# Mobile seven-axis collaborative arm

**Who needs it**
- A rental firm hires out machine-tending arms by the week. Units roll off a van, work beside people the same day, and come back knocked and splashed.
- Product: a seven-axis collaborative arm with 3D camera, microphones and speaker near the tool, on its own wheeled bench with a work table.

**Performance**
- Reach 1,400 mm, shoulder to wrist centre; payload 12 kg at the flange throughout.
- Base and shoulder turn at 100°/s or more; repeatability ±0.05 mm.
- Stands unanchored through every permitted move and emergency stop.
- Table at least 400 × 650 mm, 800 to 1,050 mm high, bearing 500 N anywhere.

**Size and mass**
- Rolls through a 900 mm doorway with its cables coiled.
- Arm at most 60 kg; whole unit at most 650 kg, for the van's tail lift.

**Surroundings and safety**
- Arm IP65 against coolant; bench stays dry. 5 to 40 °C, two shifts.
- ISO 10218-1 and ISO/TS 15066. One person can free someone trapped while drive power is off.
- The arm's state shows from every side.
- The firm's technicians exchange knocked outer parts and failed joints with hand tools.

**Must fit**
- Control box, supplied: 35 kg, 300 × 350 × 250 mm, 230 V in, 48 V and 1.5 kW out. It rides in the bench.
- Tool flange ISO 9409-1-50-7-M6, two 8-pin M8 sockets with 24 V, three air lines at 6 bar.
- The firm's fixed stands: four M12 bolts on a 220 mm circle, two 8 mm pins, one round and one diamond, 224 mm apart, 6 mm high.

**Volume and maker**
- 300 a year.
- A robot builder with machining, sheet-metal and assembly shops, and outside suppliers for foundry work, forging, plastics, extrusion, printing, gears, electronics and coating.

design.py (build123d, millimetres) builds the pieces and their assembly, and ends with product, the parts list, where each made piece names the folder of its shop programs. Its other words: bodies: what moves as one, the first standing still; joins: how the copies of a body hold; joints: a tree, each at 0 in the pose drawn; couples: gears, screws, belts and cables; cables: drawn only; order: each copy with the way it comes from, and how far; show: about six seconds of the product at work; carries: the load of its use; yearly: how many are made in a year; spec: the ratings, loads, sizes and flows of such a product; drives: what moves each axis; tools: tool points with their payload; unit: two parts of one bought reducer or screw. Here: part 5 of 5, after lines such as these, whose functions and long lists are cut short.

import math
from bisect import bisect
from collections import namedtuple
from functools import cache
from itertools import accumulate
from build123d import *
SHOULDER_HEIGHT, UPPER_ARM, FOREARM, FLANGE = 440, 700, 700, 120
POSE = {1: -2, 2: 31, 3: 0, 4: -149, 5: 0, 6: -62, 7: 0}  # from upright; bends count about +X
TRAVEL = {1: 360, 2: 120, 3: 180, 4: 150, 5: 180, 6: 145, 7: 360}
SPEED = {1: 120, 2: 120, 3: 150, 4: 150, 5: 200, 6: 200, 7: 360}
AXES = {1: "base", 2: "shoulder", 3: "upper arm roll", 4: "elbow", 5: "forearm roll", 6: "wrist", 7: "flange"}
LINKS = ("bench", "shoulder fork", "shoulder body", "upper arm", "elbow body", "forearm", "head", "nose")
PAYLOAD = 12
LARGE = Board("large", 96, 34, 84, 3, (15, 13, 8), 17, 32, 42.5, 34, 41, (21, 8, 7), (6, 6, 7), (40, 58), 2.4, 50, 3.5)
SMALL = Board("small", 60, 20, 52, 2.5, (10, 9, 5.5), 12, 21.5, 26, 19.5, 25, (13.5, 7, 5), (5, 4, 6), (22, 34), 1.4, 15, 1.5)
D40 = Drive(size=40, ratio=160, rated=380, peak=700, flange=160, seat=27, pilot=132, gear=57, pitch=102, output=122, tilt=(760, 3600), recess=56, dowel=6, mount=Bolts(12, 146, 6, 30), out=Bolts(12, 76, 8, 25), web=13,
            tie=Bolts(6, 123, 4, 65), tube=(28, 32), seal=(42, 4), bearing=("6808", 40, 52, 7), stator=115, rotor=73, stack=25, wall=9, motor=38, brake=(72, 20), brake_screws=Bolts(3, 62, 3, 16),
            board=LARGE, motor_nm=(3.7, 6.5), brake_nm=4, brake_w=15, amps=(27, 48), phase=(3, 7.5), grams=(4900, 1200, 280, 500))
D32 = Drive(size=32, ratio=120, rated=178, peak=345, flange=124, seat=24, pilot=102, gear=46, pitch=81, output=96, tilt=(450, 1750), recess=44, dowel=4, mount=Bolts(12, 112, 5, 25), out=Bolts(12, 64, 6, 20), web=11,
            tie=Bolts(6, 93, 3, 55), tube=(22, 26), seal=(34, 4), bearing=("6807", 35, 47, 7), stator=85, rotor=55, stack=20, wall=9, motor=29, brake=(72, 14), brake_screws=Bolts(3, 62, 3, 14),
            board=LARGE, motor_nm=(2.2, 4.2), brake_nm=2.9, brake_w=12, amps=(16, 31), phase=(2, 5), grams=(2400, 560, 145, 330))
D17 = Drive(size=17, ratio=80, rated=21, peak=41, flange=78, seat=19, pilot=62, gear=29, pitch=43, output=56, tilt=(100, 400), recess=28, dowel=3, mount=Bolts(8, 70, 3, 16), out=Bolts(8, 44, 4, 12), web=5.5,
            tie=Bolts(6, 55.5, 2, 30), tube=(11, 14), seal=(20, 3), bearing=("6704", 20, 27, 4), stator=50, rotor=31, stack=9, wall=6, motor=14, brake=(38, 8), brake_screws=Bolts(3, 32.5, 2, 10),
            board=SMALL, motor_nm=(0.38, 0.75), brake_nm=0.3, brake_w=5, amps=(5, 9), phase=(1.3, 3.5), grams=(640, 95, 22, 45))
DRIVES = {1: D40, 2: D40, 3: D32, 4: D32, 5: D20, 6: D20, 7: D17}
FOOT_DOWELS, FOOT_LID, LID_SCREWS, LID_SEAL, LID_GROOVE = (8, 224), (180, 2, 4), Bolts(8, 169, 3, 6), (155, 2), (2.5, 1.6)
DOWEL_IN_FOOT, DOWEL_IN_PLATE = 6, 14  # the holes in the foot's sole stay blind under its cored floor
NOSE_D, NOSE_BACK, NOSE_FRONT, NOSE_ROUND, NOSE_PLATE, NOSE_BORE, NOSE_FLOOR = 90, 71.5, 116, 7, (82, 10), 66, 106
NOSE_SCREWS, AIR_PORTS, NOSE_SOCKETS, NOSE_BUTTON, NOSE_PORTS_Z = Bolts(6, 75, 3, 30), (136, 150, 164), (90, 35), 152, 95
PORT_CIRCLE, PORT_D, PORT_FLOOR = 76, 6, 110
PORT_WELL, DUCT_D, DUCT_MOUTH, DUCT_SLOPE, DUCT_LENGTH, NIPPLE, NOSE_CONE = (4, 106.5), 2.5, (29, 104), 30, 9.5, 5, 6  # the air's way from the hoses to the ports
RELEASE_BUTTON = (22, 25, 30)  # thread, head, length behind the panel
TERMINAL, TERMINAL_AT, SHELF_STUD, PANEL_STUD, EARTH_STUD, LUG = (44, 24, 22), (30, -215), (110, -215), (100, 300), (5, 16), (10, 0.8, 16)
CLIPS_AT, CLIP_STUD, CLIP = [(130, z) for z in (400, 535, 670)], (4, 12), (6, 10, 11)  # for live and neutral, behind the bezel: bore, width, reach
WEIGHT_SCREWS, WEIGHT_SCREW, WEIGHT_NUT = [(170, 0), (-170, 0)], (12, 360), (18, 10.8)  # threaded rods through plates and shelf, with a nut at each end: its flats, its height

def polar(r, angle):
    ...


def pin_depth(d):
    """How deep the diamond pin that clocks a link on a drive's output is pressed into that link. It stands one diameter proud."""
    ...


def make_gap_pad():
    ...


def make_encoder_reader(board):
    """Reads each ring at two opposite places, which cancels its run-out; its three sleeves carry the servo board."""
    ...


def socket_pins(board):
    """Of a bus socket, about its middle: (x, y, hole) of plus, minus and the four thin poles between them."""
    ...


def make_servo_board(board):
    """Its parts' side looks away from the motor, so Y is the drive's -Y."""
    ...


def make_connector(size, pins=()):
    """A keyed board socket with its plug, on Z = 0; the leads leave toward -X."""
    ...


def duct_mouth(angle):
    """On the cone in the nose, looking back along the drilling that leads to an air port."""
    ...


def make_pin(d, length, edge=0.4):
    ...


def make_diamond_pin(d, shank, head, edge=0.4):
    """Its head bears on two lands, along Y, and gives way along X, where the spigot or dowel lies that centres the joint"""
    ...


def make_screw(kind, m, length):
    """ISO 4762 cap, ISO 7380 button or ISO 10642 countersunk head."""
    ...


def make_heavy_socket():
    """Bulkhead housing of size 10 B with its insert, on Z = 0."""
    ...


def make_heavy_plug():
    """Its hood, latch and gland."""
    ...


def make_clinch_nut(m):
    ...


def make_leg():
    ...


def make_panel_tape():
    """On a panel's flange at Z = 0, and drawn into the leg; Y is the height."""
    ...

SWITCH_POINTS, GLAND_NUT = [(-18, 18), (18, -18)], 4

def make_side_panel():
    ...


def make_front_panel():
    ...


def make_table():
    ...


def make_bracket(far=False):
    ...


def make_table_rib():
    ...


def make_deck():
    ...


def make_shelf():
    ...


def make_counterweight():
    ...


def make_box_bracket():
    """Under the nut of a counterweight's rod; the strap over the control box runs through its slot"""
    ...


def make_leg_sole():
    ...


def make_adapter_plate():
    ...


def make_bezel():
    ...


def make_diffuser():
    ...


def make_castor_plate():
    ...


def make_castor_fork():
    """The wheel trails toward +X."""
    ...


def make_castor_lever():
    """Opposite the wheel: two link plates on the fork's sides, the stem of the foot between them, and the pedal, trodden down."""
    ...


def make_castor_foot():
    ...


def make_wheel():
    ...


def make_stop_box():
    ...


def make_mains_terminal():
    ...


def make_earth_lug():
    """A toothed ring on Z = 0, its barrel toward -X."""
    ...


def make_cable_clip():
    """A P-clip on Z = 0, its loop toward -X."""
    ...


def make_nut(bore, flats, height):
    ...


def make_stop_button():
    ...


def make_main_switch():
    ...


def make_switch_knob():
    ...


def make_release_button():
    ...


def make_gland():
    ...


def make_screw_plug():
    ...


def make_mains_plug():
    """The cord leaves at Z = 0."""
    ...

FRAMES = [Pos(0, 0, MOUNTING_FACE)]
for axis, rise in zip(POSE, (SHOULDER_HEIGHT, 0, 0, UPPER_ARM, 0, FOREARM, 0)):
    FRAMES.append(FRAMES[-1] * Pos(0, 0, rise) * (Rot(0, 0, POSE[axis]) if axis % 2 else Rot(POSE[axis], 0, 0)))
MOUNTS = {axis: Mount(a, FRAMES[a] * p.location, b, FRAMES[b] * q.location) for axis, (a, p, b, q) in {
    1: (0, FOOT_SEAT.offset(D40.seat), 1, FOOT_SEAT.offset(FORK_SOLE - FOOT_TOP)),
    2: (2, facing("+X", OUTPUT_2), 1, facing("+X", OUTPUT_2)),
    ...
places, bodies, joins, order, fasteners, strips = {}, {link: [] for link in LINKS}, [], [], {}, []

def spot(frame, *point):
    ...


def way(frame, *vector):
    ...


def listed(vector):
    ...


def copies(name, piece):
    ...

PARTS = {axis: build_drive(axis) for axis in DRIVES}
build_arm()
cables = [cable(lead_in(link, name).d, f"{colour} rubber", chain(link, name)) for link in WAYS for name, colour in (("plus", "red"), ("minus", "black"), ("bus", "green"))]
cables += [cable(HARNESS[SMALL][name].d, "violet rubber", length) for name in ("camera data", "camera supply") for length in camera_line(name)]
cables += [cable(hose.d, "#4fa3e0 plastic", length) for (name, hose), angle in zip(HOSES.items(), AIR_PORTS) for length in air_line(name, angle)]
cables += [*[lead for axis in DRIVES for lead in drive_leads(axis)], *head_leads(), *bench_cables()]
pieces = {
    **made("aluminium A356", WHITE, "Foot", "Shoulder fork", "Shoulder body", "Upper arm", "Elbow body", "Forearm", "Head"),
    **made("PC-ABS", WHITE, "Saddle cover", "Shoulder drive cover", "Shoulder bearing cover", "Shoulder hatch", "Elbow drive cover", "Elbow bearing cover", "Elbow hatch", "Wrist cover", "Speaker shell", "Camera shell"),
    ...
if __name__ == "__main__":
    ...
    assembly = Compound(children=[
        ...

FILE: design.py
        *copies("Servo board large", make_servo_board(LARGE)),  # Servo board large
        places["Servo board elbow"][0] * make_servo_board(LARGE),  # Servo board elbow-1
        *copies("Gap pad", make_gap_pad()),  # Gap pad
        *copies("Encoder reader large", make_encoder_reader(LARGE)),  # Encoder reader large
        *copies("Bus connector large", make_connector(LARGE.socket, socket_pins(LARGE))),  # Bus connector large
        *copies("Motor connector large", make_connector(LARGE.motor_socket)),  # Motor connector large
        *copies("Lead connector large", make_connector(LARGE.lead_socket)),  # Lead connector large
        *copies("Servo board small", make_servo_board(SMALL)),  # Servo board small
        *copies("Encoder reader small", make_encoder_reader(SMALL)),  # Encoder reader small
        *copies("Bus connector small", make_connector(SMALL.socket, socket_pins(SMALL))),  # Bus connector small
        *copies("Motor connector small", make_connector(SMALL.motor_socket)),  # Motor connector small
        *copies("Lead connector small", make_connector(SMALL.lead_socket)),  # Lead connector small
        places["Near bracket"][0] * make_bracket(),  # Near bracket-1
        places["Far bracket"][0] * make_bracket(far=True),  # Far bracket-1
        *copies("Leg", make_leg()),  # Leg
        places["Shelf"][0] * make_shelf(),  # Shelf-1
        places["Deck"][0] * make_deck(),  # Deck-1
        *copies("Leg sole", make_leg_sole()),  # Leg sole
        *copies("Clinch nut M5", make_clinch_nut(5)),  # Clinch nut M5
        *copies("Clinch nut M6", make_clinch_nut(6)),  # Clinch nut M6
        *copies("Earth stud", make_pin(*EARTH_STUD)),  # Earth stud
        places["Mains terminal"][0] * make_mains_terminal(),  # Mains terminal-1
        *copies("Earth lug", make_earth_lug()),  # Earth lug
        *copies("Earth nut", make_nut(EARTH_STUD[0], 8, 4.7)),  # Earth nut
        *copies("Clip stud", make_pin(*CLIP_STUD)),  # Clip stud
        *copies("Cable clip", make_cable_clip()),  # Cable clip
        *copies("Clip nut", make_nut(CLIP_STUD[0], 7, 3.2)),  # Clip nut
        *copies("Diffuser", make_diffuser()),  # Diffuser
        *copies("Castor plate", make_castor_plate()),  # Castor plate
        *copies("Castor fork", make_castor_fork()),  # Castor fork
        *copies("Wheel", make_wheel()),  # Wheel
        *copies("Castor lever", make_castor_lever()),  # Castor lever
        *copies("Castor foot", make_castor_foot()),  # Castor foot
        places["Front panel"][0] * make_front_panel(),  # Front panel-1
        *copies("Clinch nut M4", make_clinch_nut(4)),  # Clinch nut M4
        places["Bezel"][0] * make_bezel(),  # Bezel-1
        *copies("Heavy socket", make_heavy_socket()),  # Heavy socket
        *copies("Heavy plug", make_heavy_plug()),  # Heavy plug
        places["Main switch"][0] * make_main_switch(),  # Main switch-1
        places["Switch knob"][0] * make_switch_knob(),  # Switch knob-1
        *copies("Gland", make_gland()),  # Gland
        *copies("Screw plug", make_screw_plug()),  # Screw plug
        *copies("Gland nut", make_nut(16, 22, GLAND_NUT)),  # Gland nut
        places["Release button"][0] * make_release_button(),  # Release button-1
        places["Release nut"][0] * make_nut(RELEASE_BUTTON[0], 25, GLAND_NUT),  # Release nut-1
        *copies("Side panel", make_side_panel()),  # Side panel
        *copies("Panel tape", make_panel_tape()),  # Panel tape
        *copies("Counterweight", make_counterweight()),  # Counterweight
        *copies("Box bracket", make_box_bracket()),  # Box bracket
        places["Table"][0] * make_table(),  # Table-1
        places["Table rib"][0] * make_table_rib(),  # Table rib-1
        places["Adapter plate"][0] * make_adapter_plate(),  # Adapter plate-1
        places["Stop box"][0] * make_stop_box(),  # Stop box-1
        places["Stop button"][0] * make_stop_button(),  # Stop button-1
        places["Mains plug"][0] * make_mains_plug(),  # Mains plug-1
        *copies("Button screw M3x6", make_screw("ISO7380", 3, 6)),  # Button screw M3x6
        *copies("Button screw M4x10", make_screw("ISO7380", 4, 10)),  # Button screw M4x10
        *copies("Button screw M4x16", make_screw("ISO7380", 4, 16)),  # Button screw M4x16
        *copies("Button screw M5x10", make_screw("ISO7380", 5, 10)),  # Button screw M5x10
        *copies("Button screw M6x12", make_screw("ISO7380", 6, 12)),  # Button screw M6x12
        *copies("Cap screw M2x10", make_screw("ISO4762", 2, 10)),  # Cap screw M2x10
        *copies("Cap screw M2x30", make_screw("ISO4762", 2, 30)),  # Cap screw M2x30
        *copies("Cap screw M2.5x5", make_screw("ISO4762", 2.5, 5)),  # Cap screw M2.5x5
        *copies("Cap screw M2.5x12", make_screw("ISO4762", 2.5, 12)),  # Cap screw M2.5x12
        *copies("Cap screw M2.5x35", make_screw("ISO4762", 2.5, 35)),  # Cap screw M2.5x35
        *copies("Cap screw M3x8", make_screw("ISO4762", 3, 8)),  # Cap screw M3x8
        *copies("Cap screw M3x10", make_screw("ISO4762", 3, 10)),  # Cap screw M3x10
        *copies("Cap screw M3x14", make_screw("ISO4762", 3, 14)),  # Cap screw M3x14
        *copies("Cap screw M3x16", make_screw("ISO4762", 3, 16)),  # Cap screw M3x16
        *copies("Cap screw M3x20", make_screw("ISO4762", 3, 20)),  # Cap screw M3x20
        *copies("Cap screw M3x25", make_screw("ISO4762", 3, 25)),  # Cap screw M3x25
        *copies("Cap screw M3x30", make_screw("ISO4762", 3, 30)),  # Cap screw M3x30
        *copies("Cap screw M3x55", make_screw("ISO4762", 3, 55)),  # Cap screw M3x55
        *copies("Cap screw M4x8", make_screw("ISO4762", 4, 8)),  # Cap screw M4x8
        *copies("Cap screw M4x10", make_screw("ISO4762", 4, 10)),  # Cap screw M4x10
        *copies("Cap screw M4x12", make_screw("ISO4762", 4, 12)),  # Cap screw M4x12
        *copies("Cap screw M4x20", make_screw("ISO4762", 4, 20)),  # Cap screw M4x20
        *copies("Cap screw M4x65", make_screw("ISO4762", 4, 65)),  # Cap screw M4x65
        *copies("Cap screw M5x10", make_screw("ISO4762", 5, 10)),  # Cap screw M5x10
        *copies("Cap screw M5x16", make_screw("ISO4762", 5, 16)),  # Cap screw M5x16
        *copies("Cap screw M5x25", make_screw("ISO4762", 5, 25)),  # Cap screw M5x25
        *copies("Cap screw M6x12", make_screw("ISO4762", 6, 12)),  # Cap screw M6x12
        *copies("Cap screw M6x20", make_screw("ISO4762", 6, 20)),  # Cap screw M6x20
        *copies("Cap screw M6x30", make_screw("ISO4762", 6, 30)),  # Cap screw M6x30
        *copies("Cap screw M8x12", make_screw("ISO4762", 8, 12)),  # Cap screw M8x12
        *copies("Cap screw M8x20", make_screw("ISO4762", 8, 20)),  # Cap screw M8x20
        *copies("Cap screw M8x25", make_screw("ISO4762", 8, 25)),  # Cap screw M8x25
        *copies("Cap screw M12x35", make_screw("ISO4762", 12, 35)),  # Cap screw M12x35
        *copies("Weight rod", make_pin(*WEIGHT_SCREW)),  # Weight rod
        *copies("Weight nut", make_nut(WEIGHT_SCREW[0], *WEIGHT_NUT)),  # Weight nut
        *copies("Countersunk screw M3x8", make_screw("ISO10642", 3, 8)),  # Countersunk screw M3x8
        *copies("Countersunk screw M3x12", make_screw("ISO10642", 3, 12)),  # Countersunk screw M3x12
        *copies("Countersunk screw M3x16", make_screw("ISO10642", 3, 16)),  # Countersunk screw M3x16
        *copies("Dowel 3x8", make_pin(3, 8)),  # Dowel 3x8
        *copies("Dowel 4x10", make_pin(4, 10)),  # Dowel 4x10
        *copies("Dowel 5x14", make_pin(5, 14)),  # Dowel 5x14
        *copies("Dowel 6x14", make_pin(6, 14)),  # Dowel 6x14
        *copies("Dowel 6x18", make_pin(6, 18)),  # Dowel 6x18
        *copies("Dowel 8x20", make_pin(8, 20)),  # Dowel 8x20
        *copies("Diamond pin 3x8", make_diamond_pin(D17.dowel, pin_depth(D17), D17.dowel)),  # Diamond pin 3x8
        *copies("Diamond pin 4x10", make_diamond_pin(D32.dowel, pin_depth(D32), D32.dowel)),  # Diamond pin 4x10
        *copies("Diamond pin 6x14", make_diamond_pin(D40.dowel, pin_depth(D40), D40.dowel)),  # Diamond pin 6x14
        *copies("Diamond pin 8x20", make_diamond_pin(FOOT_DOWELS[0], DOWEL_IN_PLATE, DOWEL_IN_FOOT)),  # Diamond pin 8x20
    ])

product = {
    "name": "Seven-axis collaborative arm on its bench",
    "yearly": 300,
    "pieces": pieces,
    "bodies": bodies,
    "joins": joins,  # the arm's screws are set with a locking and sealing compound, and the screwed bands, the wrist's band and its collar are bedded in sealant
    "joints": [joint for axis, name in AXES.items() for line in [{"type": "hinge", "at": listed(MOUNTS[axis].fixed.position), "axis": listed(way(FRAMES[axis], 1 - axis % 2, 0, axis % 2))}] for joint in (
        {"name": name, "on": LINKS[axis - 1], "moves": LINKS[axis], **line, "range": [-TRAVEL[axis] - POSE[axis], TRAVEL[axis] - POSE[axis]]},
        {"name": f"{name} rotor", "on": LINKS[MOUNTS[axis].carrier], "moves": f"{name} rotor", **line})],
    "couples": [{"follows": f"{name} rotor", "drive": name, "ratio": DRIVES[axis].ratio * (1 if MOUNTS[axis].carrier == axis else -1), "between": PARTS[axis]["Wave generator"] + PARTS[axis]["Flexspline"], "unit": True}
                for axis, name in AXES.items()],
    "drives": [{"joint": name, "by": PARTS[axis]["Stator"] + PARTS[axis]["Rotor"], "rated": DRIVES[axis].rated, "peak": DRIVES[axis].peak, "speed": SPEED[axis], "brake": True} for axis, name in AXES.items()],
    "tools": [{"on": "Nose-1", "at": listed(spot(FRAMES[7], 0, 0, FLANGE)), "payload_kg": PAYLOAD}],
    "carries": [{"on": ["Table-1"], "newtons": 500}],
    # Mains, 230 V, 1.5 kW: the cord ends in the fused terminal; live and neutral go on to the main switch, an earth wire each to frame and front panel,
    # and from the frame a strap to each of the three side panels, every lug on a stud of its own.
    # The control box (35 kg, with supplies, braking chopper, safety controller and air valves) belongs on the counterweight, between main switch, stop lead and robot socket; it and the strap that holds it are left out
    # From it, through the robot cable to the foot's socket:
    #   Motor rail, 48 V, 32 A, fused in the box: the red and black cores, from board to board; 4 mm2 as far as axis 4, whose board has a 15 A fuse for the 1.5 mm2 beyond.
    #     A motor's peak current flows in its own three cores; the rail gives only its power, and the controller keeps the sum of all axes to 1.5 kW.
    #   The green cable beside them, of four cores: the field bus's twisted pair; logic, 48 V, which stays on in a stop; and enable, 48 V. Both are fused at 2 A in the box.
    #   The two violet pairs: camera data, to the plug on the camera; and its supply, 48 V, 0.13 A, fused at 0.5 A in the box, which loses 0.2 V on its way to the camera board.
    #     That board makes 5 V, 1 A, 80 mm of lead from the camera's plug, which feeds speaker and microphones.
    #   Air, 6 bar: three hoses 3 x 2, to the nipples in the nose, and through its drillings to the three ports. Hoses and violet pairs part at the couplers on both hubs.
    # Each servo board makes 12 V and 3.3 V from the logic core. Its three half bridges drive the motor (three cores; 48, 31, 12 or 9 A peak), each over a shunt that is read both ways.
    # A transistor lifts the brake from the enable core (red pair; 15, 12, 7 or 5 W for 0.2 s, then pulsed to half the voltage and a quarter of the heat).
    # The white pair brings 12 V to the light ring, the grey pair both encoders to the controller chip.
    # The tool board makes its own 3.3 V from the logic core, reads the guide button and ends the bus. A second converter, which limits its current and runs only while the chip
    # enables it, makes 24 V, 0.6 A for the two tool sockets, behind a resetting fuse and a suppressor diode. Their serial bus has a suppressor array at each socket.
    # The leads of light rings, encoders, microphones and tool sockets have more cores than the pair that is drawn
    # The tool sockets get supply and a serial bus
    # The stop button's two contacts go to the control box, which brakes the arm and then cuts the motor rail and the enable core. Without enable no gate driver
    # and no brake coil has a supply, whatever the chips do and whatever the motors feed back.
    # To free a person, the release button puts logic on enable while it is held. The motor rail stays cut; a joint that is pushed lifts its brake and yields on its shorted motor.
    "cables": cables,
    "order": order,
    "show": [{"move": {"base": -90, "shoulder": -55, "elbow": 25, "wrist": 30}, "seconds": 1.3},
             {"move": {"shoulder": -80, "elbow": 24, "wrist": 56, "flange": 180}, "seconds": 0.9},
             {"move": {"base": -115, "flange": 155}, "seconds": 0.6},
             {"move": {"shoulder": -45, "elbow": 45, "wrist": 0, "flange": 0}, "seconds": 0.7},
             {"move": {"base": -60, "upper arm roll": 45, "elbow": 70, "forearm roll": -90, "flange": -180}, "seconds": 1.2},
             {"move": {name: 0 for name in AXES.values()}, "seconds": 1.3}],
    # 53 kg of arm; the bench's 527 kg, of which 387 are its counterweight, are an estimate.
    # Volts and IP number are the arm's; the bench is open and takes 230 V
    "spec": {"grams": 580000, "volts": 48, "watts": 1500, "ip": 65, "mates": [["Nose-1", "PCD 50"], ["Foot-1", "PCD 220"]],
             "flows": [{"of": "air", "bar": 6, "bore": 1.5, "in": listed(spot(FRAMES[7], *duct_mouth(a).offset(NIPPLE - 1).origin)), "out": listed(spot(FRAMES[7], *polar(PORT_CIRCLE / 2, a), NOSE_FRONT - 2))}
                       for a in AIR_PORTS]},
}
